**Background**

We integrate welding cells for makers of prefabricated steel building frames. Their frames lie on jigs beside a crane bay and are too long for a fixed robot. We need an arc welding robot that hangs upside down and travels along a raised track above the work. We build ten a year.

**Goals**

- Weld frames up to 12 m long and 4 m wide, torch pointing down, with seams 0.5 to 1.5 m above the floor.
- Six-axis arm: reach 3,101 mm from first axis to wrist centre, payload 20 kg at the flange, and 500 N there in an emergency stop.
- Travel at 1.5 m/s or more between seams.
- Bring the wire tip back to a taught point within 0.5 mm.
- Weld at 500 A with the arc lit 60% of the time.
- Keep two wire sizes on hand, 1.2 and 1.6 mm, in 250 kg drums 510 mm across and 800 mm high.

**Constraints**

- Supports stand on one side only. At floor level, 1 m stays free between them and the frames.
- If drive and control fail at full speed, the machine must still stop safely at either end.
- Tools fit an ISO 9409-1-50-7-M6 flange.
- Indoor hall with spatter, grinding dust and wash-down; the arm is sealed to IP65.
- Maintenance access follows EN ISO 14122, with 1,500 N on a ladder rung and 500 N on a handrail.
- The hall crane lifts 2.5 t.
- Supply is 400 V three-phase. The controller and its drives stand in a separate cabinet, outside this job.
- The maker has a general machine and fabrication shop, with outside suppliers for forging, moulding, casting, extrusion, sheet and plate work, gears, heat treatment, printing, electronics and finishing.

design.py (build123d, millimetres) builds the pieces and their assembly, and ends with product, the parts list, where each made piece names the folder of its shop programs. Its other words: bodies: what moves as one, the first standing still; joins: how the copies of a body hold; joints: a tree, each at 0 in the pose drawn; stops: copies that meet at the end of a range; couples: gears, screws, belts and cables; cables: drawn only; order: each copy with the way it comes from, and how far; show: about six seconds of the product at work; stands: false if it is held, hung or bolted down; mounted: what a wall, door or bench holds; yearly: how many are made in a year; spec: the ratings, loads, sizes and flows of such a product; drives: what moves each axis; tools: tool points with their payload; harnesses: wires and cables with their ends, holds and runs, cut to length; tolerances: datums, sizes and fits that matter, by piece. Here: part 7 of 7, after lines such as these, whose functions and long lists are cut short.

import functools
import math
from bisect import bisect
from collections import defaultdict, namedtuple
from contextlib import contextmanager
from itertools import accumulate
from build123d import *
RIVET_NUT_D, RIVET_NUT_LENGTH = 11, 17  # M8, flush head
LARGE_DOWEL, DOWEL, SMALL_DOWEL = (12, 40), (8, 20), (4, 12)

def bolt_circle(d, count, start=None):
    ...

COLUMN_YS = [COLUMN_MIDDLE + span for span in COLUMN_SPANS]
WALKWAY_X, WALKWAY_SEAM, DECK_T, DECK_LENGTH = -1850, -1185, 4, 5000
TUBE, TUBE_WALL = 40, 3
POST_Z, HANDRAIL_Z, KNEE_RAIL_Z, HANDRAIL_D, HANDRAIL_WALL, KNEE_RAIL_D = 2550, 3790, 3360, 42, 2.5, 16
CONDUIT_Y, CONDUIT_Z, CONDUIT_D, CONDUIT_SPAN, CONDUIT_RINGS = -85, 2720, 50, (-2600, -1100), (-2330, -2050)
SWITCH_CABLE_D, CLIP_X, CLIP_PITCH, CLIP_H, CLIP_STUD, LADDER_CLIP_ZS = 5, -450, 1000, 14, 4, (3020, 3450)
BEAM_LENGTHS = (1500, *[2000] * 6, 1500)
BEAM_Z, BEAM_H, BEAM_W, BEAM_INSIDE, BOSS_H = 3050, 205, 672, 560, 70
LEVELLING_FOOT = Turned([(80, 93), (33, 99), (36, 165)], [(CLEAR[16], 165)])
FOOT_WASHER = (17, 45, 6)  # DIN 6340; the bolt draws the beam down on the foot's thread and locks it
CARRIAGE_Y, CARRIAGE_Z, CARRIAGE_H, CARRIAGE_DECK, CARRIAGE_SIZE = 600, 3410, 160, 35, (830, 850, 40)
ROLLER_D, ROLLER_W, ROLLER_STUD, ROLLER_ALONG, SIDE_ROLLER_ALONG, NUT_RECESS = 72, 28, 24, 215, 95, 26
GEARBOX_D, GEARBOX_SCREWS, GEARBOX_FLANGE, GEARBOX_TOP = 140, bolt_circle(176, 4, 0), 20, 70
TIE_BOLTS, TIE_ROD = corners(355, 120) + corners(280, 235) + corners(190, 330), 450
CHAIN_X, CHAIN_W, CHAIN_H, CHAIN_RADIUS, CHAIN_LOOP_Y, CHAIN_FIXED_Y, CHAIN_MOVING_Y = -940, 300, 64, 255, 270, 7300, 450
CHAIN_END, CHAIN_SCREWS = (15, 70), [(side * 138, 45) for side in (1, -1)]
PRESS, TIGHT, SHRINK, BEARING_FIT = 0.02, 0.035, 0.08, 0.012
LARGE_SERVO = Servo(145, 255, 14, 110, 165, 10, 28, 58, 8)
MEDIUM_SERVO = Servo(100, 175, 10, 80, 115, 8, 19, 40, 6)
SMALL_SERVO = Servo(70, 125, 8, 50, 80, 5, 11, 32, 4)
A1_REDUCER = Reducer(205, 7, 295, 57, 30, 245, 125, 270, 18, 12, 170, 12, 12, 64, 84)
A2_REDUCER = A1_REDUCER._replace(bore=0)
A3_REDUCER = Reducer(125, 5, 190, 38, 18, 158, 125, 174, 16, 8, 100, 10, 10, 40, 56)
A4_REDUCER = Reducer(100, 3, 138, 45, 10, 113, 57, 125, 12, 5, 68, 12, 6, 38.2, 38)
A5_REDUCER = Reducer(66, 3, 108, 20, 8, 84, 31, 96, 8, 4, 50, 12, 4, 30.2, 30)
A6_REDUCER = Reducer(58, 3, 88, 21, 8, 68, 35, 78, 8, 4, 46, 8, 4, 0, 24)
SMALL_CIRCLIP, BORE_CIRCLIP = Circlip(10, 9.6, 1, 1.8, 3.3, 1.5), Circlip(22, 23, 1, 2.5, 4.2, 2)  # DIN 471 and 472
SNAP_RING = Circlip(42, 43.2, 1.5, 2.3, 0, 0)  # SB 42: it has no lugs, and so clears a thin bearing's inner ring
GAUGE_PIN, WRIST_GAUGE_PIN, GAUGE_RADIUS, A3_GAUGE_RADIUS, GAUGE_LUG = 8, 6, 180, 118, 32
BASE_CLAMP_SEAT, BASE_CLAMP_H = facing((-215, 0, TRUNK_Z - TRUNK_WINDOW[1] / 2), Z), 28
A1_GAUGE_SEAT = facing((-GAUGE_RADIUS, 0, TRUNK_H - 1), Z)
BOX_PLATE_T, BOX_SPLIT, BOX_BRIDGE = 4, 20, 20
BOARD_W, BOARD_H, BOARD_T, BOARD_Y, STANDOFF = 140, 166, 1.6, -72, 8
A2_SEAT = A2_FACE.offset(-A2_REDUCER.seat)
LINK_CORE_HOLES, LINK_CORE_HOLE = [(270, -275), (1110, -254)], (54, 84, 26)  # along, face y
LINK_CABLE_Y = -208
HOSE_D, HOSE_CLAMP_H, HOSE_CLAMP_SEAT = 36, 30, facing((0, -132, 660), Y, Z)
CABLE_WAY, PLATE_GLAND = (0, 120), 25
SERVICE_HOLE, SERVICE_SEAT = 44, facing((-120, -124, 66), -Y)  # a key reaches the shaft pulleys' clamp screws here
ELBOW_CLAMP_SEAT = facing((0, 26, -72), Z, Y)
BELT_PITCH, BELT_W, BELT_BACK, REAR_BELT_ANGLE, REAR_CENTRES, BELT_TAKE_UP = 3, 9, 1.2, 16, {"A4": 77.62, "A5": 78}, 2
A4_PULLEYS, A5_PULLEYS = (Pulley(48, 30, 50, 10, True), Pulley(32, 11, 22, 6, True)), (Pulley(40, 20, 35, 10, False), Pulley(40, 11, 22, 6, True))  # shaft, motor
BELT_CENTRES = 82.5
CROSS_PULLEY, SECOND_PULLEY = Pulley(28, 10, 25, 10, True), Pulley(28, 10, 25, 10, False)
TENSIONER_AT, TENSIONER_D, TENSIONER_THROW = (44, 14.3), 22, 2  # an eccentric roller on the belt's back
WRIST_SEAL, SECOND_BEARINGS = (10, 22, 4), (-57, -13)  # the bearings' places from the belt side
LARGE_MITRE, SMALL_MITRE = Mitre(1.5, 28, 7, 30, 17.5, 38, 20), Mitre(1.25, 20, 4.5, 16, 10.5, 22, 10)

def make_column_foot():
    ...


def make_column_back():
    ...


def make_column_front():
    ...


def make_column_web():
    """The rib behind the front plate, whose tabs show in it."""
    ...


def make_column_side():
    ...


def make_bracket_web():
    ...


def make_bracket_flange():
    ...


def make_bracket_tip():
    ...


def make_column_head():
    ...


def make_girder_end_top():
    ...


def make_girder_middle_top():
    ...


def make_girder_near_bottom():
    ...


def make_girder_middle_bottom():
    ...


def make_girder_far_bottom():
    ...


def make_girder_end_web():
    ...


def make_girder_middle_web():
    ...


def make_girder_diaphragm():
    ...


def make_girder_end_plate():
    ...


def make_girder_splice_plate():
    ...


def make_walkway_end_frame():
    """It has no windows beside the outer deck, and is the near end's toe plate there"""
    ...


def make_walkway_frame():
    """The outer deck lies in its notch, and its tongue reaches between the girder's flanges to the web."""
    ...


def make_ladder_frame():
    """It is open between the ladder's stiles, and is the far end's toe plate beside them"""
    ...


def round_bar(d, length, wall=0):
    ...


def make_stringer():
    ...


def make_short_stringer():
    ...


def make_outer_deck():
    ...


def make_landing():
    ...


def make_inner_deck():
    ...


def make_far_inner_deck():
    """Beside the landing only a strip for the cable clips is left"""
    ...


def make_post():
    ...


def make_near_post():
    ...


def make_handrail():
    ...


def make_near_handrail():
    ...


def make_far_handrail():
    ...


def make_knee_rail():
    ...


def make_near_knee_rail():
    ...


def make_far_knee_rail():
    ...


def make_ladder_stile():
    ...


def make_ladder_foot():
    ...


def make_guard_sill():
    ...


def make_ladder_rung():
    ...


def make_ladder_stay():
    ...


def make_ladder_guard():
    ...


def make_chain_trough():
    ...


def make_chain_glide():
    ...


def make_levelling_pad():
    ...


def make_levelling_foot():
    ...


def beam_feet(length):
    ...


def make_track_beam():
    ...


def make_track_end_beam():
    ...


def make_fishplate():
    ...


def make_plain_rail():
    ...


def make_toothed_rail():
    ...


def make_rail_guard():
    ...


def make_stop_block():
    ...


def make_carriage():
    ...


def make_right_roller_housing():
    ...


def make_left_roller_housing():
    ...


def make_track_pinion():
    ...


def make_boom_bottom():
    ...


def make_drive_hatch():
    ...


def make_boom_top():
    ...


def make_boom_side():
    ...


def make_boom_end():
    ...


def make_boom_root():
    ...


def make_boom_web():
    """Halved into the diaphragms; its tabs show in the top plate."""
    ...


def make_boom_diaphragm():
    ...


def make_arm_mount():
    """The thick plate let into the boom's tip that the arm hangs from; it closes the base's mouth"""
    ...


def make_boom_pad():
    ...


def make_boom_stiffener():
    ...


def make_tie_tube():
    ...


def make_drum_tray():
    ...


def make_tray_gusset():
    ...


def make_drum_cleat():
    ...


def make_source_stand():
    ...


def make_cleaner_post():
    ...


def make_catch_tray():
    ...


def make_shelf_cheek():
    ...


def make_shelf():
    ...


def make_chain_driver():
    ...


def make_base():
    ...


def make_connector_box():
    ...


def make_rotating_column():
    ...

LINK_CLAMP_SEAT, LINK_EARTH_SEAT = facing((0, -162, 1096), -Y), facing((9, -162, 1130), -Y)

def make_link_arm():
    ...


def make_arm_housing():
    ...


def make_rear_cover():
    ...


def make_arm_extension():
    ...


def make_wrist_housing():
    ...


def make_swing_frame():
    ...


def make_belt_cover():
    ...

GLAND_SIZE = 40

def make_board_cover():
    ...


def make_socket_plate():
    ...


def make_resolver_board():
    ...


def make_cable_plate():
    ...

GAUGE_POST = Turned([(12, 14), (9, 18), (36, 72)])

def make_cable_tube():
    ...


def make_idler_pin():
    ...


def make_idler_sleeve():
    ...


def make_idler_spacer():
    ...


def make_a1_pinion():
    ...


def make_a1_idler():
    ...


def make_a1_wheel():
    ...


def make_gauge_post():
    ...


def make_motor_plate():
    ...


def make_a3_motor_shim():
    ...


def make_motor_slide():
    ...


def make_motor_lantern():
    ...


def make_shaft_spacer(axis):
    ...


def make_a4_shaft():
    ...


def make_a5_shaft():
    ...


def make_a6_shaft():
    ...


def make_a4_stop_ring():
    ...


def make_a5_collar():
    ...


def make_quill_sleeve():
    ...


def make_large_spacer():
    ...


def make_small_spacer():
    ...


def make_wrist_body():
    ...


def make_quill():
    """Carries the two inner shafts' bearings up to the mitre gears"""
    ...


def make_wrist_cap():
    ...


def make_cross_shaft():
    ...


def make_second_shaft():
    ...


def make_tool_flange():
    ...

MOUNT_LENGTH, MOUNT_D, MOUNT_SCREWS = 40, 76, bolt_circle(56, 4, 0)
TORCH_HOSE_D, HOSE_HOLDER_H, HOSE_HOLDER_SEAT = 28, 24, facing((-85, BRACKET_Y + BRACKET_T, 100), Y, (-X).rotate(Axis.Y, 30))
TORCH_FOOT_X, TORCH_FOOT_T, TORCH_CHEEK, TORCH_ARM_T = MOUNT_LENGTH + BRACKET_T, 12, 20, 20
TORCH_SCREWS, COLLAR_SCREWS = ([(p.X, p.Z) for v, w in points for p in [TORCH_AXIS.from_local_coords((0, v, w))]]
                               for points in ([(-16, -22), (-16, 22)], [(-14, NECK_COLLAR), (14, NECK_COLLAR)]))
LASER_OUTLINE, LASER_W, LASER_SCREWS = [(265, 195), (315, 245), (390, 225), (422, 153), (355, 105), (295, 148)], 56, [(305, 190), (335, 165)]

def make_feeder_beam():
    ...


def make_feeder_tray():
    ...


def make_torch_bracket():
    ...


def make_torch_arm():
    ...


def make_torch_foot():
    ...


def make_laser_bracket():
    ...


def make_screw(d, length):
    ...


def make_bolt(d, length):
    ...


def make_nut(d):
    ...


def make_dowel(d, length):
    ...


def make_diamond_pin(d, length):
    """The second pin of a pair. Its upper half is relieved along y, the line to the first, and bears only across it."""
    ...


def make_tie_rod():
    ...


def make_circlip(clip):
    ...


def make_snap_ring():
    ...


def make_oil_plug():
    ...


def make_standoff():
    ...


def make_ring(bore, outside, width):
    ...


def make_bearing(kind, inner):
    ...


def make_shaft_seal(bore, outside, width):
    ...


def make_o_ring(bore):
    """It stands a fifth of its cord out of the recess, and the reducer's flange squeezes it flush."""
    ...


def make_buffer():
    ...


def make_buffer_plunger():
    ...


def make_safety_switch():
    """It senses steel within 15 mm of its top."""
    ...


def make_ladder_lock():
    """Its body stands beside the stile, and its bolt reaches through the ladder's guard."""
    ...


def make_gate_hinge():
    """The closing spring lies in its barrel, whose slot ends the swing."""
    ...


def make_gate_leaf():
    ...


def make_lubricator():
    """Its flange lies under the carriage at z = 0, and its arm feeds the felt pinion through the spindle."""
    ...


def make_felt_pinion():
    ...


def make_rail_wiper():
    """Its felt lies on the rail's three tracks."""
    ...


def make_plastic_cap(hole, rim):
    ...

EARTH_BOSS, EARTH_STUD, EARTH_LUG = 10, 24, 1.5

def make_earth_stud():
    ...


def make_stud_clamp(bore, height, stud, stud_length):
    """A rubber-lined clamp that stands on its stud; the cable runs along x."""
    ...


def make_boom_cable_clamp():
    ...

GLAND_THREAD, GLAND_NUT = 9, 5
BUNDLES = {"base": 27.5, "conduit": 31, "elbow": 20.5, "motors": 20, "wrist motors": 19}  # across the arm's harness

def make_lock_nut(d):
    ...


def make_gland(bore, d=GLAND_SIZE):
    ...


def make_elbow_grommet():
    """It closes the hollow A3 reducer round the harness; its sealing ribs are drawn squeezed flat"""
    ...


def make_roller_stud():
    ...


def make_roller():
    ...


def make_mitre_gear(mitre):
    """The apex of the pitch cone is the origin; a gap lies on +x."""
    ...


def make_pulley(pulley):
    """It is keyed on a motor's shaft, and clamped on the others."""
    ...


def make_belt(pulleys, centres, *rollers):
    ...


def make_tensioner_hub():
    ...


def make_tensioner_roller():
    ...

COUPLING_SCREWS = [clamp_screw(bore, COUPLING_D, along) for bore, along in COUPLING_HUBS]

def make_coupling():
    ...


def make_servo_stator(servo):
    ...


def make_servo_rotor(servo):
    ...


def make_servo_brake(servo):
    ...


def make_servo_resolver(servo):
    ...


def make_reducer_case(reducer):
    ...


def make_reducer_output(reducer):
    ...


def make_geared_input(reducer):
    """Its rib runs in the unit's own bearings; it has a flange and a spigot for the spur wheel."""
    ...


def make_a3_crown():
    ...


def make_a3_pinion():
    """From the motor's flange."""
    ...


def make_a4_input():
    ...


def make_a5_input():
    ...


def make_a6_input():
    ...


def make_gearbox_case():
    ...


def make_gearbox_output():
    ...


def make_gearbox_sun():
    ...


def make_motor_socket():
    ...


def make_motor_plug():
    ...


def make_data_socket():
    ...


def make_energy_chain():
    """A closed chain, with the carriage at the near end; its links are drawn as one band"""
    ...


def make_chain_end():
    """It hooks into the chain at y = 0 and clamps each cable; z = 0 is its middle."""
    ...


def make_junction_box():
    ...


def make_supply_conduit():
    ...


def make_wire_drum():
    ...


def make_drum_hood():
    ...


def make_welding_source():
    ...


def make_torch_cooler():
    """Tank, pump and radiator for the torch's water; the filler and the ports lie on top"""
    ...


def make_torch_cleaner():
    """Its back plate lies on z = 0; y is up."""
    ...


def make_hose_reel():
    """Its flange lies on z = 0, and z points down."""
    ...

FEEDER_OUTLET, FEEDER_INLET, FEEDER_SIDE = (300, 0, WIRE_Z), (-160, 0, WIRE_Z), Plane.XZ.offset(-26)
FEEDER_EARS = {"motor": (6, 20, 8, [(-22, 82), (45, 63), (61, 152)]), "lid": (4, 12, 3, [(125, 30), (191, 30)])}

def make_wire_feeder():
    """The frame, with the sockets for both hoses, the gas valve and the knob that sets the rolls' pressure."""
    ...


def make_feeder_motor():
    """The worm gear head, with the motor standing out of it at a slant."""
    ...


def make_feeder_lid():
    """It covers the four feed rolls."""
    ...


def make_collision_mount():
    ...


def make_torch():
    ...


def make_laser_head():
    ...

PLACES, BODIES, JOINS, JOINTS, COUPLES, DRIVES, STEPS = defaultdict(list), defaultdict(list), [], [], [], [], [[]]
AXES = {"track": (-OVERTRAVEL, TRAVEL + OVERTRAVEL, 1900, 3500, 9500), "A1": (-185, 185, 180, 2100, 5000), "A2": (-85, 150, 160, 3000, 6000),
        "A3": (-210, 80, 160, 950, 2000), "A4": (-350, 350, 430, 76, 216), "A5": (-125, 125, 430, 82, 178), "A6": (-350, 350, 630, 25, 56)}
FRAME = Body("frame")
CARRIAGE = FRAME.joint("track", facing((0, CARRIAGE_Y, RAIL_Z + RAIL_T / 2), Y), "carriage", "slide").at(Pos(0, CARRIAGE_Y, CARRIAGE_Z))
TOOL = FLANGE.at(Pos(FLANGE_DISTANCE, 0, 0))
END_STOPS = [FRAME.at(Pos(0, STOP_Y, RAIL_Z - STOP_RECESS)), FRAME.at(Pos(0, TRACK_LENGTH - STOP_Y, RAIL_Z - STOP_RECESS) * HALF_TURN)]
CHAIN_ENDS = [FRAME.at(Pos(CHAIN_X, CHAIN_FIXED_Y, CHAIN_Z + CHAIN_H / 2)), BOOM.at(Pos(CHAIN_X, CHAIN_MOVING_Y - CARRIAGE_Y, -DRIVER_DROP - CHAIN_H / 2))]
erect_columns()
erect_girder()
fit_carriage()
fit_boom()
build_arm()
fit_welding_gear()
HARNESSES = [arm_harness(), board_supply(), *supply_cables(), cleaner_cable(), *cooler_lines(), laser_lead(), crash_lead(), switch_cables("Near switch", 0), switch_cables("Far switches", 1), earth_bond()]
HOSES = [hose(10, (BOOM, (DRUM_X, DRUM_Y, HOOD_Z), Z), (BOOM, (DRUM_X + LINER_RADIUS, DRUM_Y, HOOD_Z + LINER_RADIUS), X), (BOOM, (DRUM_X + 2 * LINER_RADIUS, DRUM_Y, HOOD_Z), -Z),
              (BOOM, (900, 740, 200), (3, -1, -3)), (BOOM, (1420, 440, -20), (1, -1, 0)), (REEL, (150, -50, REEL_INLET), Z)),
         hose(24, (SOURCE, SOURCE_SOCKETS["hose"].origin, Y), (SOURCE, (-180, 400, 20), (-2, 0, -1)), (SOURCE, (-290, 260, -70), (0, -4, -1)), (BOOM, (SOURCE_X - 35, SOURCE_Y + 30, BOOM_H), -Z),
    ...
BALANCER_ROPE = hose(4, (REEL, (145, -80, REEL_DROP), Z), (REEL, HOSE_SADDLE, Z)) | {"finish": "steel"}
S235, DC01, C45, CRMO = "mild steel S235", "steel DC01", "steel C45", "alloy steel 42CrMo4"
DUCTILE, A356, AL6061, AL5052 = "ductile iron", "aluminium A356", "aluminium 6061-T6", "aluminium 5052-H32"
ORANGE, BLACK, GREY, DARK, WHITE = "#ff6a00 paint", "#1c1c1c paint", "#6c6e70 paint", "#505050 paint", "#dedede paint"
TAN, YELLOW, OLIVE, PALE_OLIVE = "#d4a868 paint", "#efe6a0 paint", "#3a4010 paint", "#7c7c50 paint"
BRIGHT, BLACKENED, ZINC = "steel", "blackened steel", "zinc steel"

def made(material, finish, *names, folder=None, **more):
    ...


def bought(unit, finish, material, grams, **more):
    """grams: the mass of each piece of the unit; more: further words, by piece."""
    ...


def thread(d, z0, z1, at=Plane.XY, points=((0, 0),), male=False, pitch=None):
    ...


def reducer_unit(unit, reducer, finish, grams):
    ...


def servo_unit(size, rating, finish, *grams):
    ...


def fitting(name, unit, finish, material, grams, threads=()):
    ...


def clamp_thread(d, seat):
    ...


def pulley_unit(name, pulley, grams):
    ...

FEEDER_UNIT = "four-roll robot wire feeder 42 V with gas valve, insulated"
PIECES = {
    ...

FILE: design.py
    **made(S235, YELLOW, "Girder end top", "Girder middle top", "Levelling pad"),
    **made(S235, PALE_OLIVE, "Walkway frame", "Walkway end frame"),
    **made(S235, OLIVE, "Outer deck"),
    **made(S235, ORANGE, "Stringer", "Inner deck", "Far handrail", "Far knee rail", "Ladder stile", "Ladder rung", "Ladder stay", "Ladder foot", "Guard sill", "Cable plate"),
    **made(S235, OLIVE, "Side post", folder="post"), **made(S235, ORANGE, "Far post", folder="post"),
    **made(S235, OLIVE, "Side handrail", folder="handrail"), **made(S235, ORANGE, "Last handrail", folder="handrail"),
    **made(S235, OLIVE, "Side knee rail", folder="knee_rail"), **made(S235, ORANGE, "Last knee rail", folder="knee_rail"),
    **made(S235, WHITE, "Near post", "Near handrail", "Near knee rail", "Boom bottom", "Boom top", "Drive hatch", "Boom end", "Arm mount", "Boom pad", "Boom stiffener",
           "Tie tube", "Source stand", "Cleaner post", "Catch tray", "Shelf cheek", "Shelf"),
    **made(S235, BLACK, "Boom side", "Boom root", "Boom web", "Boom diaphragm", "Drum tray", "Drum cleat", "Tray gusset", "Chain driver", "Chain trough", "Chain glide",
           "Rail guard", "Fishplate", "Stop block", "Board cover", "Socket plate"),
    **made("cast iron", BLACK, "Track beam", threads=thread(36, 0, BOSS_H, points=beam_feet(BEAM_LENGTHS[1]))),
    **made("cast iron", BLACK, "Track end beam", threads=thread(36, 0, BOSS_H, points=beam_feet(BEAM_LENGTHS[0]))),
    **made(C45, BLACKENED, "Levelling foot", threads=thread(36, *(z for _, z in LEVELLING_FOOT.outside[1:]), male=True)),
    **made(CRMO, ORANGE, "Plain rail", "Toothed rail"),
    **made(DUCTILE, ORANGE, "Carriage", threads=thread(20, CARRIAGE_H, CARRIAGE_H - CARRIAGE_DECK, points=TIE_BOLTS)),
    **made(DUCTILE, ORANGE, "Link arm"),
    **made(DUCTILE, ORANGE, "Right roller housing", "Left roller housing"),
    **made(CRMO, BRIGHT, "Track pinion"), **made(CRMO, BRIGHT, "A1 pinion", "A2 pinion", folder="a1_pinion"),
    **made(CRMO, BRIGHT, "A1 idler"), **made(CRMO, BRIGHT, "A1 wheel", "A2 wheel", folder="a1_wheel"),
    **made(DUCTILE, BLACK, "Base", threads=thread(12, 0, -20, A1_GAUGE_SEAT)),
    **made(A356, BLACK, "Connector box"),
    **made("FR4", "green plastic", "Resolver board"),
    **made(DUCTILE, GREY, "Rotating column", threads=thread(12, 0, -20, A2_SEAT, [(-GAUGE_RADIUS, 0)])),
    **made(C45, BLACKENED, "Gauge post", threads=thread(12, 0, GAUGE_POST.outside[0][1], male=True)),
    **made(C45, BRIGHT, "Cable tube", "Idler pin", "A4 shaft", "A5 shaft", "A6 shaft", "Cross shaft", "Second shaft",
           "Idler sleeve", "Idler spacer", "Quill sleeve", "A5 collar", "Large spacer", "Small spacer"),
    **made(S235, BLACKENED, "Motor slide"), **made(DC01, BRIGHT, "A3 motor shim"),
    **made(C45, BLACKENED, "Tool flange"),
    **made(A356, ORANGE, "Arm housing", "Arm extension"),
    **made(A356, GREY, "Wrist housing", "Swing frame"),
    **made(A356, ORANGE, "Rear cover"), **made(A356, GREY, "Belt cover"),
    **made(AL6061, "aluminium", "Motor plate", "Motor lantern", "Quill"),
    **made(AL6061, ORANGE, "Wrist body"), **made(AL6061, GREY, "Wrist cap"), **made(AL6061, BLACK, "Feeder beam", "Torch arm", "Torch foot"),
    **made(AL5052, BLACK, "Torch bracket"), **made(AL5052, GREY, "Feeder tray"), **made(AL6061, "aluminium", "Laser bracket", "A4 spacer", "A5 spacer"),
    **made(C45, BRIGHT, "A4 stop ring"),
    **made(S235, OLIVE, "Landing"), **made(AL5052, ORANGE, "Ladder guard"), **made(S235, PALE_OLIVE, "Ladder frame"), **made(S235, ORANGE, "Short stringer", "Far inner deck"),

    # Cap screws are class 12.9 and bolts 8.8; all go in with thread locker
    **{name: {"bought": f"{standard} {name.split()[-1]}"} for kind, standard in (("Screw", "ISO4762"), ("Bolt", "ISO4017"), ("Nut", "ISO4032")) for name in PLACES if name.startswith(kind)},
    "Tie rod": {"bought": f"ROD M20x{TIE_ROD}", "finish": BLACKENED}, "Tie rod nut": {"bought": "ISO4032 M20", "finish": BLACKENED},
    "Thin nut M24": {"bought": "ISO4035 M24x1.5"}, "Tool pin": {"bought": "ISO2338 6x12"},
    **{name: {"bought": f"ISO2338 {d}x{length}"} for name, (d, length) in (("Large dowel", LARGE_DOWEL), ("Dowel", DOWEL), ("Small dowel", SMALL_DOWEL))},
    **fitting("Diamond pin", "diamond locating pin 8 m6 x 20, hardened", BRIGHT, "steel", 7),
    **fitting("Small diamond pin", "diamond locating pin 4 m6 x 12, hardened", BRIGHT, "steel", 1),
    **{name: {"bought": f"{kind} {clip.seat} x {clip.t}, groove {clip.groove} x {clip.t + 0.1:g}", "finish": BLACKENED, "material": "spring steel", "flexible": True}
       for name, kind, clip in (("Small circlip", "shaft circlip DIN 471", SMALL_CIRCLIP), ("Bore circlip", "bore circlip DIN 472", BORE_CIRCLIP))},
    "Snap ring": {"bought": f"bore snap ring SB {SNAP_RING.seat} x {SNAP_RING.t}, groove {SNAP_RING.groove} x {SNAP_RING.t + 0.1:g}", "finish": BLACKENED, "material": "spring steel", "flexible": True},
    **{f"Bearing {kind} {ring} ring": {"bought": f"BEARING {kind}"} for kind in ("6205", "6804", "6900") for ring in ("inner", "outer")},
    **bought("thin section ball bearing 6806-2RS, 30 x 42 x 7", BRIGHT, "steel", {"Bearing 6806 inner ring": 10, "Bearing 6806 outer ring": 16}),
    **fitting("Large needle bearing", "needle bearing HK2010, 20 x 26 x 10", BRIGHT, "steel", 12),
    **bought("thin section ball bearing ET2520-ZZ, 20 x 25 x 4", BRIGHT, "steel", {"Bearing ET2520 inner ring": 1.5, "Bearing ET2520 outer ring": 2.5}),
    **bought("thin section ball bearing 6700-ZZ, 10 x 15 x 4", BRIGHT, "steel", {"Bearing 6700 inner ring": 0.7, "Bearing 6700 outer ring": 1.3}),
    **bought("flanged ball bearing F6700-ZZ with extended inner ring, 10 x 15 x 4", BRIGHT, "steel", {"Bearing F6700 inner ring": 0.8, "Bearing F6700 outer ring": 1.5}),
    **fitting("Cable tube seal", "radial shaft seal 60 x 80 x 8", "black rubber", "rubber NBR", 25),
    **fitting("Quill seal", "radial shaft seal 20 x 32 x 7", "black rubber", "rubber NBR", 6),
    **fitting("Wrist seal", "radial shaft seal 10 x 22 x 4", "black rubber", "rubber NBR", 3),
    **fitting("Rod seal", "radial shaft seal 10 x 15 x 3", "black rubber", "rubber NBR", 1),
    **fitting("Large O-ring", "O-ring 245 x 2", "black rubber", "rubber NBR", 3),
    **fitting("Small O-ring", "O-ring 158 x 2", "black rubber", "rubber NBR", 2),
    **fitting("Motor O-ring", "O-ring 110 x 2", "black rubber", "rubber NBR", 1),
    **fitting("Foot washer", "hardened washer DIN 6340, 17 x 45 x 6", BLACKENED, "steel", 64),
    **fitting("Rivet nut", "flush rivet nut M8", ZINC, "steel", 6, thread(8, RIVET_NUT_LENGTH, 0)),  # drawn without the bulge that setting raises
    **fitting("Oil plug", "screw plug M10 with sealing ring", ZINC, "steel", 8, thread(10, 0, -8, male=True)),
    **fitting("Breather plug", "breather plug M10 with sealing ring, IP65, opens at 0.2 bar", ZINC, "steel", 8, thread(10, 0, -8, male=True)),
    **fitting("Standoff", "hexagon standoff M3 x 8, male and female", "brass", "brass", 2, thread(3, 0, -BOX_PLATE_T, male=True) + thread(3, STANDOFF, 2)),
    **bought("hydraulic buffer 64 x 50 stroke, 3.4 kJ, with square flange and return spring", BLACKENED, "steel", {"Buffer": 3200, "Buffer plunger": 400}),
    **fitting("Ladder lock", "trapped-key bolt lock with four personal keys, and key switch for the cabinet", ZINC, "steel", 1800),
    **fitting("Safety switch", "inductive safety switch 40 x 40, 24 V, two outputs, PL e, M12 socket", "black plastic", "PA6", 220),
    **bought("self-closing ladder gate 500 mm, EN ISO 14122-3, with spring hinge", ORANGE, "steel", {"Gate hinge": 2800, "Gate leaf": 3400}),
    **bought("automatic grease lubricator 125 ml with felt pinion, module 5, 14 teeth", "black plastic", "PA6", {"Lubricator": 450, "Felt pinion": 45}),
    **fitting("Rail wiper", "rail wiper for a 30 mm flat rail, oiled felt in a holder", "black plastic", "PA6", 40),
    **fitting("Core cap", "oval sealing cap for an 84 x 54 mm hole", "#ff6a00 plastic", "LDPE", 18),
    **fitting("Service cap", "sealing cap for a 44 mm hole", "#ff6a00 plastic", "LDPE", 9),
    **fitting("Handrail plug", "ribbed plug for 42 x 2.5 tube", "black plastic", "LDPE", 6),
    **fitting("Earth stud", "earthing stud M8 with a paint-cutting collar", ZINC, "steel", 28, thread(8, EARTH_BOSS, EARTH_STUD, male=True) + thread(8, 0, -13, male=True)),
    **fitting("Base cable clamp", "rubber-lined cable clamp on an M16 stud", ZINC, "steel", 150, thread(16, 0, -30, male=True)),
    **fitting("Link cable clamp", "rubber-lined cable clamp on an M12 stud", ZINC, "steel", 100, thread(12, 0, -12, male=True)),
    **fitting("Elbow cable clamp", "rubber-lined cable clamp on an M8 stud", ZINC, "steel", 90, thread(8, 0, -10, male=True)),
    **fitting("Boom cable clamp", "twin cable clamp, 26 and 6 mm, on an M8 stud", BLACK, "aluminium", 110, thread(8, 0, -16, male=True)),
    **fitting("Hose clamp", "hose holder 36 mm on an M8 stud", BLACK, "steel", 110, thread(8, 0, -13, male=True)),
    **fitting("Torch hose holder", "hose holder 28 mm on an M8 stud", BLACK, "steel", 90, thread(8, 0, -14, male=True)),
    **fitting("Conduit clamp", "pipe clip 50 mm on an M8 stud", BLACK, "steel", 110, thread(8, 0, -14, male=True)),
    **fitting("Arm gland", "conduit gland M40, size 23", "nickel", "brass", 120, thread(GLAND_SIZE, 0, -GLAND_THREAD, male=True, pitch=1.5)),
    **fitting("Motor gland", "cable gland M40, 16 to 28 mm", "nickel", "brass", 160, thread(GLAND_SIZE, 0, -GLAND_THREAD, male=True, pitch=1.5)),
    **fitting("Wrist motors gland", "cable gland M25, 13 to 19 mm", "nickel", "brass", 45, thread(PLATE_GLAND, 0, -GLAND_THREAD, male=True)),
    **fitting("Elbow grommet", "ribbed cable grommet for a 40 mm bore and a 20.5 mm bundle, IP65", "black rubber", "rubber NBR", 22),
    **fitting("Gland nut", "lock nut M40 x 1.5", "nickel", "brass", 18, thread(GLAND_SIZE, 0, GLAND_NUT, pitch=1.5)),
    **fitting("Cable clip", "cable clip 5 mm on an M4 stud", "black plastic", "PA6", 7, thread(CLIP_STUD, 0, -DECK_T, male=True)),
    **fitting("Twin cable clip", "cable clip 10 mm on an M4 stud", "black plastic", "PA6", 10, thread(CLIP_STUD, 0, -DECK_T, male=True)),
    **fitting("Data socket", "M12 panel socket, 4 poles, M16 thread", "nickel", "brass", 25, thread(16, 0, -14, male=True, pitch=1.5)),
    **fitting("Data socket nut", "lock nut M16 x 1.5", "nickel", "brass", 5, thread(16, 0, GLAND_NUT, pitch=1.5)),
    **bought("heavy-duty connector 16 B, 40 poles 500 V 16 A: panel housing and latched hood", ORANGE, "aluminium", {"Motor socket": 260, "Motor plug": 380}),
    **bought("stud type track roller NUKRE 72 with eccentric collar", BRIGHT, "steel", {"Roller": 620, "Roller stud": 400}, threads={"Roller stud": thread(ROLLER_STUD, -26, -51, male=True)}),
    **fitting("Large mitre gear", "hardened mitre gear, module 1.5, 28 teeth", BRIGHT, "steel", 90),
    **fitting("Small mitre gear", "hardened mitre gear, module 1.25, 20 teeth", BRIGHT, "steel", 18),
    **pulley_unit("A4 shaft pulley", A4_PULLEYS[0], 60), **pulley_unit("A4 motor pulley", A4_PULLEYS[1], 21),
    **pulley_unit("A5 shaft pulley", A5_PULLEYS[0], 38), **pulley_unit("A5 motor pulley", A5_PULLEYS[1], 32),
    **pulley_unit("Wrist pulley", CROSS_PULLEY, 22), **pulley_unit("Second pulley", SECOND_PULLEY, 22),
    **fitting("A4 belt", "timing belt 276-3GT-9, for 48 and 32 teeth", "black rubber", "rubber CR", 6),
    **fitting("A5 belt", "timing belt 276-3GT-9", "black rubber", "rubber CR", 6),
    **fitting("Wrist belt", "timing belt 252-3GT-9", "black rubber", "rubber CR", 5),
    **bought("belt tension roller 22 x 10 on a sealed bearing and an eccentric hub", BRIGHT, "steel", {"Tensioner hub": 30, "Tensioner roller": 15}),
    **fitting("Bellows coupling", "bellows coupling 25 x 32 with clamp hubs, bores 10 and 11 with keyway", "aluminium", "aluminium", 30, [t for seat in COUPLING_SCREWS for t in clamp_thread(3, seat)]),
    **servo_unit("Large", "22 N m at 16 A, 50 N m peak, 4,800 rpm, 9 kW,", WHITE, 13500, 5000, 2500, 1000),
    **servo_unit("Medium", "8.5 N m at 6 A, 20 N m peak, 4,500 rpm, 3 kW,", BLACK, 4200, 1500, 900, 400),
    **servo_unit("Small", "1.7 N m at 1.9 A, 5 N m peak, 6,000 rpm, 1 kW,", BLACK, 1300, 450, 300, 150),
    **bought("planetary gearbox 140, 10:1", BLACK, "steel", {"Gearbox case": 14000, "Gearbox output": 8000, "Gearbox sun": 1200},
             threads={"Gearbox case": thread(LARGE_SERVO.screw, GEARBOX_TOP, GEARBOX_TOP - 22, points=bolt_circle(LARGE_SERVO.circle, 4))}),
    **reducer_unit("hollow cycloidal reducer 46:1 with main bearings", A1_REDUCER, GREY, {"A1 reducer case": 17000, "A1 reducer carrier": 26000, "A1 reducer input": 2500}),
    **reducer_unit("cycloidal reducer 57:1 with main bearings", A2_REDUCER, GREY, {"A2 reducer case": 17000, "A2 reducer carrier": 27000, "A2 reducer input": 2500}),
    **reducer_unit("hollow cycloidal reducer 150:1 with sealed hypoid input and main bearings, oil filled", A3_REDUCER, GREY,
                   {"A3 reducer case": 7000, "A3 reducer carrier": 5500, "A3 reducer crown wheel": 1200, "A3 reducer pinion": 300}),
    **reducer_unit("hollow strain wave reducer 32-50 with crossed roller bearing for 580 N m of tilt", A4_REDUCER, GREY, {"A4 reducer case": 1300, "A4 reducer output": 2000, "A4 wave generator": 130}),
    **reducer_unit("hollow high-torque strain wave reducer 25-80 with crossed roller bearing", A5_REDUCER, BRIGHT, {"A5 reducer case": 600, "A5 reducer output": 600, "A5 wave generator": 120}),
    **reducer_unit("strain wave reducer 20-50 with crossed roller bearing", A6_REDUCER, GREY, {"A6 reducer case": 380, "A6 reducer output": 520, "A6 wave generator": 90}),
    **bought("closed energy chain 300 x 64, bend radius 223, with end brackets", "black plastic", "PA6-GF30", {"Energy chain": 38000, "Chain end": 900},
             threads={"Chain end": [t for way in (1, -1) for t in thread(8, way * CHAIN_H / 2, way * (CHAIN_H / 2 - 20), points=CHAIN_SCREWS)]}),
    **fitting("Junction box", "terminal cabinet 500 x 500 x 200 with glands, IP65", BLACK, "steel", 18000),
    **fitting("Supply conduit", "corrugated conduit 50 mm", "light grey plastic", "PA6", 450),
    **fitting("Conduit ring", "protector clip for 50 mm conduit", "black plastic", "PA6", 60),
    **fitting("Near wire drum", "drum of 1.2 mm welding wire, 250 kg", OLIVE, "steel", 262000),
    **fitting("Far wire drum", "drum of 1.6 mm welding wire, 250 kg", WHITE, "steel", 262000),
    **fitting("Near drum hood", "pay-off hood for a 510 mm drum, olive", "#3a4010 plastic", "HDPE", 1500),
    **fitting("Far drum hood", "pay-off hood for a 510 mm drum, grey", "#dedede plastic", "HDPE", 1500),
    **fitting("Welding source", "MIG/MAG welding source 400 V, 500 A", WHITE, "steel", 42000),
    **fitting("Torch cooler", "torch water cooler 1.1 kW with tank and flow switch, pump and fan 24 V 3 A", WHITE, "steel", 15000),
    **fitting("Torch cleaner", "pneumatic torch cleaning station with wire cutter, 6 bar, valves 24 V", WHITE, "aluminium", 9500),
    **fitting("Hose reel", "spring balancer, 1.5 m of rope, with conduit guide", BLACK, "steel", 8000),
    **fitting("Wire feeder", FEEDER_UNIT, BLACK, "aluminium", 3300, [t for d, length, _, points in FEEDER_EARS.values() for t in thread(d, 0, length, FEEDER_SIDE, points)]),
    **fitting("Feeder motor", FEEDER_UNIT, "aluminium", "aluminium", 2100), **fitting("Feeder lid", FEEDER_UNIT, "#e4e4cc plastic", "PC", 200),
    **fitting("Collision mount", "insulating torch collision mount with two opening contacts, ISO 9409-1-50", BLACK, "aluminium", 650, thread(6, MOUNT_LENGTH, MOUNT_LENGTH - 16, points=MOUNT_SCREWS)),
    **fitting("Torch", "robot MIG/MAG torch 500 A with holder", BLACK, "brass", 1900, thread(6, -TORCH_CHEEK, 16 - TORCH_CHEEK, Plane.XZ, TORCH_SCREWS + COLLAR_SCREWS)),
    **fitting("Laser head", "laser seam scanner 24 V", "#5f8f88 paint", "aluminium", 1500, thread(6, -TORCH_CHEEK, 16 - TORCH_CHEEK, Plane.XZ, LASER_SCREWS)),
}


def copies(name, piece):
    return [place * piece for place in PLACES[name]]


if __name__ == "__main__":
    assembly = Compound(children=[
        *copies("Column foot", make_column_foot()),  # Column foot
        *copies("Column back", make_column_back()),  # Column back
        *copies("Column front", make_column_front()),  # Column front
        *copies("Column side", make_column_side()),  # Column side
        *copies("Column web", make_column_web()),  # Column web
        *copies("Bracket web", make_bracket_web()),  # Bracket web
        *copies("Bracket flange", make_bracket_flange()),  # Bracket flange
        *copies("Bracket tip", make_bracket_tip()),  # Bracket tip
        *copies("Column head", make_column_head()),  # Column head
        *copies("Girder near bottom", make_girder_near_bottom()),  # Girder near bottom
        *copies("Girder middle bottom", make_girder_middle_bottom()),  # Girder middle bottom
        *copies("Girder far bottom", make_girder_far_bottom()),  # Girder far bottom
        *copies("Girder end web", make_girder_end_web()),  # Girder end web
        *copies("Girder middle web", make_girder_middle_web()),  # Girder middle web
        *copies("Girder diaphragm", make_girder_diaphragm()),  # Girder diaphragm
        *copies("Girder end plate", make_girder_end_plate()),  # Girder end plate
        *copies("Girder splice plate", make_girder_splice_plate()),  # Girder splice plate
        *copies("Girder end top", make_girder_end_top()),  # Girder end top
        *copies("Girder middle top", make_girder_middle_top()),  # Girder middle top
        *copies("Levelling pad", make_levelling_pad()),  # Levelling pad
        *copies("Walkway frame", make_walkway_frame()),  # Walkway frame
        *copies("Walkway end frame", make_walkway_end_frame()),  # Walkway end frame
        *copies("Ladder frame", make_ladder_frame()),  # Ladder frame
        *copies("Outer deck", make_outer_deck()),  # Outer deck
        *copies("Landing", make_landing()),  # Landing
        *copies("Ladder guard", make_ladder_guard()),  # Ladder guard
        *copies("Stringer", make_stringer()),  # Stringer
        *copies("Short stringer", make_short_stringer()),  # Short stringer
        *copies("Inner deck", make_inner_deck()),  # Inner deck
        *copies("Far inner deck", make_far_inner_deck()),  # Far inner deck
        *copies("Far handrail", make_far_handrail()),  # Far handrail
        *copies("Far knee rail", make_far_knee_rail()),  # Far knee rail
        *copies("Ladder stile", make_ladder_stile()),  # Ladder stile
        *copies("Ladder rung", make_ladder_rung()),  # Ladder rung
        *copies("Ladder stay", make_ladder_stay()),  # Ladder stay
        *copies("Ladder foot", make_ladder_foot()),  # Ladder foot
        *copies("Guard sill", make_guard_sill()),  # Guard sill
        *copies("Cable plate", make_cable_plate()),  # Cable plate
        *copies("Side post", make_post()),  # Side post
        *copies("Far post", make_post()),  # Far post
        *copies("Side handrail", make_handrail()),  # Side handrail
        *copies("Last handrail", make_handrail()),  # Last handrail
        *copies("Side knee rail", make_knee_rail()),  # Side knee rail
        *copies("Last knee rail", make_knee_rail()),  # Last knee rail
        *copies("Near post", make_near_post()),  # Near post
        *copies("Near handrail", make_near_handrail()),  # Near handrail
        *copies("Near knee rail", make_near_knee_rail()),  # Near knee rail
        *copies("Boom bottom", make_boom_bottom()),  # Boom bottom
        *copies("Boom top", make_boom_top()),  # Boom top
        *copies("Drive hatch", make_drive_hatch()),  # Drive hatch
        *copies("Boom end", make_boom_end()),  # Boom end
        *copies("Arm mount", make_arm_mount()),  # Arm mount
        *copies("Boom pad", make_boom_pad()),  # Boom pad
        *copies("Boom stiffener", make_boom_stiffener()),  # Boom stiffener
        *copies("Tie tube", make_tie_tube()),  # Tie tube
        *copies("Source stand", make_source_stand()),  # Source stand
        *copies("Cleaner post", make_cleaner_post()),  # Cleaner post
        *copies("Catch tray", make_catch_tray()),  # Catch tray
        *copies("Shelf cheek", make_shelf_cheek()),  # Shelf cheek
        *copies("Shelf", make_shelf()),  # Shelf
        *copies("Boom side", make_boom_side()),  # Boom side
        *copies("Boom root", make_boom_root()),  # Boom root
        *copies("Boom web", make_boom_web()),  # Boom web
        *copies("Boom diaphragm", make_boom_diaphragm()),  # Boom diaphragm
        *copies("Drum tray", make_drum_tray()),  # Drum tray
        *copies("Drum cleat", make_drum_cleat()),  # Drum cleat
        *copies("Tray gusset", make_tray_gusset()),  # Tray gusset
        *copies("Chain driver", make_chain_driver()),  # Chain driver
        *copies("Chain trough", make_chain_trough()),  # Chain trough
        *copies("Chain glide", make_chain_glide()),  # Chain glide
        *copies("Rail guard", make_rail_guard()),  # Rail guard
        *copies("Fishplate", make_fishplate()),  # Fishplate
        *copies("Stop block", make_stop_block()),  # Stop block
        *copies("Board cover", make_board_cover()),  # Board cover
        *copies("Socket plate", make_socket_plate()),  # Socket plate
        *copies("Track beam", make_track_beam()),  # Track beam
        *copies("Track end beam", make_track_end_beam()),  # Track end beam
        *copies("Levelling foot", make_levelling_foot()),  # Levelling foot
        *copies("Plain rail", make_plain_rail()),  # Plain rail
        *copies("Toothed rail", make_toothed_rail()),  # Toothed rail
        *copies("Carriage", make_carriage()),  # Carriage
        *copies("Link arm", make_link_arm()),  # Link arm
        *copies("Right roller housing", make_right_roller_housing()),  # Right roller housing
        *copies("Left roller housing", make_left_roller_housing()),  # Left roller housing
        *copies("Track pinion", make_track_pinion()),  # Track pinion
        *copies("A1 pinion", make_a1_pinion()),  # A1 pinion
        *copies("A1 idler", make_a1_idler()),  # A1 idler
        *copies("A1 wheel", make_a1_wheel()),  # A1 wheel
        *copies("A2 pinion", make_a1_pinion()),  # A2 pinion
        *copies("A2 wheel", make_a1_wheel()),  # A2 wheel
        *copies("Base", make_base()),  # Base
        *copies("Connector box", make_connector_box()),  # Connector box
        *copies("Resolver board", make_resolver_board()),  # Resolver board
        *copies("Rotating column", make_rotating_column()),  # Rotating column
        *copies("Gauge post", make_gauge_post()),  # Gauge post
        *copies("Cable tube", make_cable_tube()),  # Cable tube
        *copies("Idler pin", make_idler_pin()),  # Idler pin
        *copies("A4 shaft", make_a4_shaft()),  # A4 shaft
        *copies("A5 shaft", make_a5_shaft()),  # A5 shaft
        *copies("A6 shaft", make_a6_shaft()),  # A6 shaft
        *copies("Cross shaft", make_cross_shaft()),  # Cross shaft
        *copies("Second shaft", make_second_shaft()),  # Second shaft
        *copies("Idler sleeve", make_idler_sleeve()),  # Idler sleeve
        *copies("Idler spacer", make_idler_spacer()),  # Idler spacer
        *copies("Large spacer", make_large_spacer()),  # Large spacer
        *copies("A5 collar", make_a5_collar()),  # A5 collar
        *copies("Quill sleeve", make_quill_sleeve()),  # Quill sleeve
        *copies("Small spacer", make_small_spacer()),  # Small spacer
        *copies("Motor slide", make_motor_slide()),  # Motor slide
        *copies("A3 motor shim", make_a3_motor_shim()),  # A3 motor shim
        *copies("Tool flange", make_tool_flange()),  # Tool flange
        *copies("Arm housing", make_arm_housing()),  # Arm housing
        *copies("Arm extension", make_arm_extension()),  # Arm extension
        *copies("Wrist housing", make_wrist_housing()),  # Wrist housing
        *copies("Swing frame", make_swing_frame()),  # Swing frame
        *copies("Rear cover", make_rear_cover()),  # Rear cover
        *copies("Belt cover", make_belt_cover()),  # Belt cover
        *copies("Motor plate", make_motor_plate()),  # Motor plate
        *copies("Motor lantern", make_motor_lantern()),  # Motor lantern
        *copies("Quill", make_quill()),  # Quill
        *copies("Wrist body", make_wrist_body()),  # Wrist body
        *copies("Wrist cap", make_wrist_cap()),  # Wrist cap
        *copies("Feeder beam", make_feeder_beam()),  # Feeder beam
        *copies("Torch arm", make_torch_arm()),  # Torch arm
        *copies("Torch foot", make_torch_foot()),  # Torch foot
        *copies("Torch bracket", make_torch_bracket()),  # Torch bracket
        *copies("Feeder tray", make_feeder_tray()),  # Feeder tray
        *copies("Laser bracket", make_laser_bracket()),  # Laser bracket
        *copies("A4 spacer", make_shaft_spacer("A4")),  # A4 spacer
        *copies("A5 spacer", make_shaft_spacer("A5")),  # A5 spacer
        *copies("A4 stop ring", make_a4_stop_ring()),  # A4 stop ring
        *copies("Tie rod", make_tie_rod()),  # Tie rod
        *copies("Tie rod nut", make_nut(20)),  # Tie rod nut
        *copies("Thin nut M24", make_nut(ROLLER_STUD)),  # Thin nut M24
        *copies("Dowel", make_dowel(*DOWEL)),  # Dowel
        *copies("Small dowel", make_dowel(*SMALL_DOWEL)),  # Small dowel
        *copies("Diamond pin", make_diamond_pin(*DOWEL)),  # Diamond pin
        *copies("Small diamond pin", make_diamond_pin(*SMALL_DOWEL)),  # Small diamond pin
        *copies("Small circlip", make_circlip(SMALL_CIRCLIP)),  # Small circlip
        *copies("Bore circlip", make_circlip(BORE_CIRCLIP)),  # Bore circlip
        *copies("Snap ring", make_snap_ring()),  # Snap ring
        *copies("Large dowel", make_dowel(*LARGE_DOWEL)),  # Large dowel
        *copies("Tool pin", round_bar(6, 12)),  # Tool pin
        *copies("Bearing 6205 inner ring", make_bearing("6205", inner=True)),  # Bearing 6205 inner ring
        *copies("Bearing 6205 outer ring", make_bearing("6205", inner=False)),  # Bearing 6205 outer ring
        *copies("Bearing 6804 inner ring", make_bearing("6804", inner=True)),  # Bearing 6804 inner ring
        *copies("Bearing 6804 outer ring", make_bearing("6804", inner=False)),  # Bearing 6804 outer ring
        *copies("Bearing 6900 inner ring", make_bearing("6900", inner=True)),  # Bearing 6900 inner ring
        *copies("Bearing 6900 outer ring", make_bearing("6900", inner=False)),  # Bearing 6900 outer ring
        *copies("Bearing 6806 inner ring", make_bearing("6806", inner=True)),  # Bearing 6806 inner ring
        *copies("Bearing 6806 outer ring", make_bearing("6806", inner=False)),  # Bearing 6806 outer ring
        *copies("Bearing ET2520 inner ring", make_bearing("ET2520", inner=True)),  # Bearing ET2520 inner ring
        *copies("Bearing ET2520 outer ring", make_bearing("ET2520", inner=False)),  # Bearing ET2520 outer ring
        *copies("Bearing 6700 inner ring", make_bearing("6700", inner=True)),  # Bearing 6700 inner ring
        *copies("Bearing 6700 outer ring", make_bearing("6700", inner=False)),  # Bearing 6700 outer ring
        *copies("Bearing F6700 inner ring", make_bearing("F6700", inner=True)),  # Bearing F6700 inner ring
        *copies("Bearing F6700 outer ring", make_bearing("F6700", inner=False)),  # Bearing F6700 outer ring
        *copies("Large needle bearing", make_ring(20.04, 26, 10)),  # Large needle bearing
        *copies("Cable tube seal", make_shaft_seal(60, 80, 8)),  # Cable tube seal
        *copies("Quill seal", make_shaft_seal(20, 32, 7)),  # Quill seal
        *copies("Wrist seal", make_shaft_seal(*WRIST_SEAL)),  # Wrist seal
        *copies("Rod seal", make_shaft_seal(10, 15 + 2 * TIGHT, 3)),  # Rod seal
        *copies("Large O-ring", make_o_ring(A1_REDUCER.pilot)),  # Large O-ring
        *copies("Small O-ring", make_o_ring(A3_REDUCER.pilot)),  # Small O-ring
        *copies("Motor O-ring", make_o_ring(LARGE_SERVO.pilot)),  # Motor O-ring
        *copies("Foot washer", make_ring(*FOOT_WASHER)),  # Foot washer
        *copies("Rivet nut", make_ring(8, RIVET_NUT_D, RIVET_NUT_LENGTH)),  # Rivet nut
        *copies("Oil plug", make_oil_plug()),  # Oil plug
        *copies("Breather plug", make_oil_plug()),  # Breather plug
        *copies("Standoff", make_standoff()),  # Standoff
        *copies("Buffer", make_buffer()),  # Buffer
        *copies("Buffer plunger", make_buffer_plunger()),  # Buffer plunger
        *copies("Safety switch", make_safety_switch()),  # Safety switch
        *copies("Ladder lock", make_ladder_lock()),  # Ladder lock
        *copies("Gate hinge", make_gate_hinge()),  # Gate hinge
        *copies("Gate leaf", make_gate_leaf()),  # Gate leaf
        *copies("Lubricator", make_lubricator()),  # Lubricator
        *copies("Felt pinion", make_felt_pinion()),  # Felt pinion
        *copies("Rail wiper", make_rail_wiper()),  # Rail wiper
        *copies("Core cap", make_plastic_cap(LINK_CORE_HOLE, 6)),  # Core cap
        *copies("Service cap", make_plastic_cap(SERVICE_HOLE, 6)),  # Service cap
        *copies("Elbow grommet", make_elbow_grommet()),  # Elbow grommet
        *copies("Handrail plug", make_plastic_cap(HANDRAIL_D - 2 * HANDRAIL_WALL, HANDRAIL_WALL)),  # Handrail plug
        *copies("Earth stud", make_earth_stud()),  # Earth stud
        *copies("Cable clip", make_stud_clamp(SWITCH_CABLE_D, CLIP_H, CLIP_STUD, DECK_T)),  # Cable clip
        *copies("Twin cable clip", make_stud_clamp(2 * SWITCH_CABLE_D, CLIP_H, CLIP_STUD, DECK_T)),  # Twin cable clip
        *copies("Base cable clamp", make_stud_clamp(BUNDLES["base"], BASE_CLAMP_H, 16, 30)),  # Base cable clamp
        *copies("Link cable clamp", make_stud_clamp(BUNDLES["conduit"], LINK_CLAMP_SEAT.origin.Y - LINK_CABLE_Y, 12, 12)),  # Link cable clamp
        *copies("Elbow cable clamp", make_stud_clamp(BUNDLES["elbow"], -ELBOW_CLAMP_SEAT.origin.Z, 8, 10)),  # Elbow cable clamp
        *copies("Boom cable clamp", make_boom_cable_clamp()),  # Boom cable clamp
        *copies("Hose clamp", make_stud_clamp(HOSE_D, HOSE_CLAMP_H, 8, 13)),  # Hose clamp
        *copies("Torch hose holder", make_stud_clamp(TORCH_HOSE_D, HOSE_HOLDER_H, 8, 14)),  # Torch hose holder
        *copies("Conduit clamp", make_stud_clamp(CONDUIT_D, -TUBE - CONDUIT_Y, 8, 14)),  # Conduit clamp
        *copies("Arm gland", make_gland(BUNDLES["conduit"])),  # Arm gland
        *copies("Motor gland", make_gland(BUNDLES["motors"])),  # Motor gland
        *copies("Wrist motors gland", make_gland(BUNDLES["wrist motors"], PLATE_GLAND)),  # Wrist motors gland
        *copies("Gland nut", make_lock_nut(GLAND_SIZE)),  # Gland nut
        *copies("Data socket", make_data_socket()),  # Data socket
        *copies("Data socket nut", make_lock_nut(16)),  # Data socket nut
        *copies("Motor socket", make_motor_socket()),  # Motor socket
        *copies("Motor plug", make_motor_plug()),  # Motor plug
        *copies("Roller", make_roller()),  # Roller
        *copies("Roller stud", make_roller_stud()),  # Roller stud
        *copies("Large mitre gear", make_mitre_gear(LARGE_MITRE)),  # Large mitre gear
        *copies("Small mitre gear", make_mitre_gear(SMALL_MITRE)),  # Small mitre gear
        *copies("Bellows coupling", make_coupling()),  # Bellows coupling
        *copies("A4 shaft pulley", make_pulley(A4_PULLEYS[0])),  # A4 shaft pulley
        *copies("A4 motor pulley", make_pulley(A4_PULLEYS[1])),  # A4 motor pulley
        *copies("A5 shaft pulley", make_pulley(A5_PULLEYS[0])),  # A5 shaft pulley
        *copies("A5 motor pulley", make_pulley(A5_PULLEYS[1])),  # A5 motor pulley
        *copies("Wrist pulley", make_pulley(CROSS_PULLEY)),  # Wrist pulley
        *copies("Second pulley", make_pulley(SECOND_PULLEY)),  # Second pulley
        *copies("A4 belt", make_belt(A4_PULLEYS, REAR_CENTRES["A4"])),  # A4 belt
        *copies("A5 belt", make_belt(A5_PULLEYS, REAR_CENTRES["A5"])),  # A5 belt
        *copies("Wrist belt", make_belt((CROSS_PULLEY, SECOND_PULLEY), BELT_CENTRES, (TENSIONER_AT, -TENSIONER_D / 2 - BELT_BACK))),  # Wrist belt
        *copies("Tensioner hub", make_tensioner_hub()),  # Tensioner hub
        *copies("Tensioner roller", make_tensioner_roller()),  # Tensioner roller
        *copies("Large motor stator", make_servo_stator(LARGE_SERVO)),  # Large motor stator
        *copies("Large motor rotor", make_servo_rotor(LARGE_SERVO)),  # Large motor rotor
        *copies("Large motor brake", make_servo_brake(LARGE_SERVO)),  # Large motor brake

        *copies("Large motor resolver", make_servo_resolver(LARGE_SERVO)),  # Large motor resolver
        *copies("Medium motor stator", make_servo_stator(MEDIUM_SERVO)),  # Medium motor stator
        *copies("Medium motor rotor", make_servo_rotor(MEDIUM_SERVO)),  # Medium motor rotor
        *copies("Medium motor brake", make_servo_brake(MEDIUM_SERVO)),  # Medium motor brake
        *copies("Medium motor resolver", make_servo_resolver(MEDIUM_SERVO)),  # Medium motor resolver
        *copies("Small motor stator", make_servo_stator(SMALL_SERVO)),  # Small motor stator
        *copies("Small motor rotor", make_servo_rotor(SMALL_SERVO)),  # Small motor rotor
        *copies("Small motor brake", make_servo_brake(SMALL_SERVO)),  # Small motor brake
        *copies("Small motor resolver", make_servo_resolver(SMALL_SERVO)),  # Small motor resolver
        *copies("Gearbox case", make_gearbox_case()),  # Gearbox case
        *copies("Gearbox output", make_gearbox_output()),  # Gearbox output
        *copies("Gearbox sun", make_gearbox_sun()),  # Gearbox sun
        *copies("A1 reducer case", make_reducer_case(A1_REDUCER)),  # A1 reducer case
        *copies("A1 reducer carrier", make_reducer_output(A1_REDUCER)),  # A1 reducer carrier
        *copies("A1 reducer input", make_geared_input(A1_REDUCER)),  # A1 reducer input
        *copies("A2 reducer case", make_reducer_case(A2_REDUCER)),  # A2 reducer case
        *copies("A2 reducer carrier", make_reducer_output(A2_REDUCER)),  # A2 reducer carrier
        *copies("A2 reducer input", make_geared_input(A2_REDUCER)),  # A2 reducer input
        *copies("A3 reducer case", make_reducer_case(A3_REDUCER)),  # A3 reducer case
        *copies("A3 reducer carrier", make_reducer_output(A3_REDUCER)),  # A3 reducer carrier
        *copies("A3 reducer crown wheel", make_a3_crown()),  # A3 reducer crown wheel
        *copies("A3 reducer pinion", make_a3_pinion()),  # A3 reducer pinion
        *copies("A4 reducer case", make_reducer_case(A4_REDUCER)),  # A4 reducer case
        *copies("A4 reducer output", make_reducer_output(A4_REDUCER)),  # A4 reducer output
        *copies("A4 wave generator", make_a4_input()),  # A4 wave generator
        *copies("A5 reducer case", make_reducer_case(A5_REDUCER)),  # A5 reducer case
        *copies("A5 reducer output", make_reducer_output(A5_REDUCER)),  # A5 reducer output
        *copies("A5 wave generator", make_a5_input()),  # A5 wave generator
        *copies("A6 reducer case", make_reducer_case(A6_REDUCER)),  # A6 reducer case
        *copies("A6 reducer output", make_reducer_output(A6_REDUCER)),  # A6 reducer output
        *copies("A6 wave generator", make_a6_input()),  # A6 wave generator
        *copies("Energy chain", make_energy_chain()),  # Energy chain
        *copies("Chain end", make_chain_end()),  # Chain end
        *copies("Junction box", make_junction_box()),  # Junction box
        *copies("Supply conduit", make_supply_conduit()),  # Supply conduit
        *copies("Conduit ring", make_ring(CONDUIT_D, CONDUIT_D + 12, 40)),  # Conduit ring
        *copies("Near wire drum", make_wire_drum()),  # Near wire drum
        *copies("Far wire drum", make_wire_drum()),  # Far wire drum
        *copies("Near drum hood", make_drum_hood()),  # Near drum hood
        *copies("Far drum hood", make_drum_hood()),  # Far drum hood
        *copies("Welding source", make_welding_source()),  # Welding source
        *copies("Torch cooler", make_torch_cooler()),  # Torch cooler
        *copies("Torch cleaner", make_torch_cleaner()),  # Torch cleaner
        *copies("Hose reel", make_hose_reel()),  # Hose reel
        *copies("Wire feeder", make_wire_feeder()),  # Wire feeder
        *copies("Feeder motor", make_feeder_motor()),  # Feeder motor
        *copies("Feeder lid", make_feeder_lid()),  # Feeder lid
        *copies("Collision mount", make_collision_mount()),  # Collision mount
        *copies("Torch", make_torch()),  # Torch
        *copies("Laser head", make_laser_head()),  # Laser head
        *copies("Bolt M16x60", make_bolt(16, 60)),  # Bolt M16x60
        *copies("Bolt M16x200", make_bolt(16, 200)),  # Bolt M16x200
        *copies("Bolt M20x65", make_bolt(20, 65)),  # Bolt M20x65
        *copies("Nut M8", make_nut(8)),  # Nut M8
        *copies("Nut M16", make_nut(16)),  # Nut M16
        *copies("Nut M20", make_nut(20)),  # Nut M20
        *copies("Screw M3x6", make_screw(3, 6)),  # Screw M3x6
        *copies("Screw M3x10", make_screw(3, 10)),  # Screw M3x10
        *copies("Screw M4x10", make_screw(4, 10)),  # Screw M4x10
        *copies("Screw M4x12", make_screw(4, 12)),  # Screw M4x12
        *copies("Screw M4x16", make_screw(4, 16)),  # Screw M4x16
        *copies("Screw M4x18", make_screw(4, 18)),  # Screw M4x18
        *copies("Screw M4x20", make_screw(4, 20)),  # Screw M4x20
        *copies("Screw M5x12", make_screw(5, 12)),  # Screw M5x12
        *copies("Screw M5x14", make_screw(5, 14)),  # Screw M5x14
        *copies("Screw M5x20", make_screw(5, 20)),  # Screw M5x20
        *copies("Screw M5x25", make_screw(5, 25)),  # Screw M5x25
        *copies("Screw M5x40", make_screw(5, 40)),  # Screw M5x40
        *copies("Screw M6x16", make_screw(6, 16)),  # Screw M6x16
        *copies("Screw M6x20", make_screw(6, 20)),  # Screw M6x20
        *copies("Screw M6x22", make_screw(6, 22)),  # Screw M6x22
        *copies("Screw M6x30", make_screw(6, 30)),  # Screw M6x30
        *copies("Screw M6x35", make_screw(6, 35)),  # Screw M6x35
        *copies("Screw M8x12", make_screw(8, 12)),  # Screw M8x12
        *copies("Screw M8x16", make_screw(8, 16)),  # Screw M8x16
        *copies("Screw M8x22", make_screw(8, 22)),  # Screw M8x22
        *copies("Screw M8x25", make_screw(8, 25)),  # Screw M8x25
        *copies("Screw M8x30", make_screw(8, 30)),  # Screw M8x30
        *copies("Screw M10x30", make_screw(10, 30)),  # Screw M10x30
        *copies("Screw M10x35", make_screw(10, 35)),  # Screw M10x35
        *copies("Screw M10x40", make_screw(10, 40)),  # Screw M10x40
        *copies("Screw M12x40", make_screw(12, 40)),  # Screw M12x40
        *copies("Screw M12x50", make_screw(12, 50)),  # Screw M12x50
        *copies("Screw M16x55", make_screw(16, 55)),  # Screw M16x55
        *copies("Screw M16x60", make_screw(16, 60)),  # Screw M16x60
        *copies("Screw M16x80", make_screw(16, 80)),  # Screw M16x80
        *copies("Screw M20x70", make_screw(20, 70)),  # Screw M20x70
        *copies("Screw M20x150", make_screw(20, 150)),  # Screw M20x150
    ])

product = {
    "name": "Gantry-mounted inverted welding robot",
    "yearly": 10,
    "pieces": PIECES,
    "bodies": BODIES,
    # Plates are welded along every edge where they meet, and the main seams are listed; hubs without a key also get retaining compound,
    # and the faces of the arm's base, covers, caps and wrist flanges a bead of flange sealant
    "joins": JOINS,
    "joints": JOINTS,
    # The carriage's rim trips a safety switch before its lugs meet the buffers; the near switch is also the track's reference
    "stops": [*({"joint": "track", "at": AXES["track"][k], "between": ["Carriage-1", f"Buffer plunger-{2 * k + 1}"]} for k in (0, 1)),
              {"joint": "gate", "at": 0, "between": ["Gate leaf-1", "Ladder stile-2"]}, {"joint": "gate", "at": 90, "between": ["Gate leaf-1", "Gate hinge-1"]}],
    "tolerances": {"together": [[rail, beam] for rail in ("Plain rail", "Toothed rail") for beam in ("Track beam", "Track end beam")]},
    "couples": COUPLES,
    "drives": DRIVES,
    "tools": [{"on": "Tool flange-1", "at": TOOL.point(0, 0, 0), "payload_kg": 20}],
    "harnesses": HARNESSES,
    "cables": [*HOSES, BALANCER_ROPE],  # the hose package's lines and their plugs are drawn as one jacket
    "order": STEPS[0],
    "stands": False,
    "mounted": [f"Column foot-{k + 1}" for k in range(len(COLUMN_YS))],  # on M24 anchors, which belong to the foundations
    "show": [{"move": {"track": 1200, "A1": -150, "A2": -10, "A3": 10, "A5": 20}, "seconds": 1.4},
             {"move": {"A1": -183, "A2": 20, "A3": -45, "A4": 60, "A5": -50, "A6": -90}, "seconds": 1},
             {"move": {"track": 2400}, "seconds": 1, "steady": True},
             {"move": {"A2": 45, "A3": -80, "A4": -60, "A6": 90}, "seconds": 1.2},
             {"move": {"track": 1200, "A1": -120, "A2": -10, "A3": 10, "A4": 0, "A5": 0}, "seconds": 1},
             {"move": dict.fromkeys(AXES, 0), "seconds": 1}],
    "spec": {"grams": 22_000_000,  # estimate: arm 550 kg, track 380 kg a metre, boom with drums 2 t, the rest steelwork
             "volts": 400,
             # The payload in an emergency stop, and a person on the ladder and against the railing
             "loads": [{"on": "Tool flange-1", "newtons": 500, "way": [0, 0, -1], "at": TOOL.point(0, 0, 0)},
                       {"on": "Ladder rung-5", "newtons": 1500, "way": [0, 0, -1]}, {"on": "Side handrail-1", "newtons": 500, "way": [-1, 0, 0]}]},
}
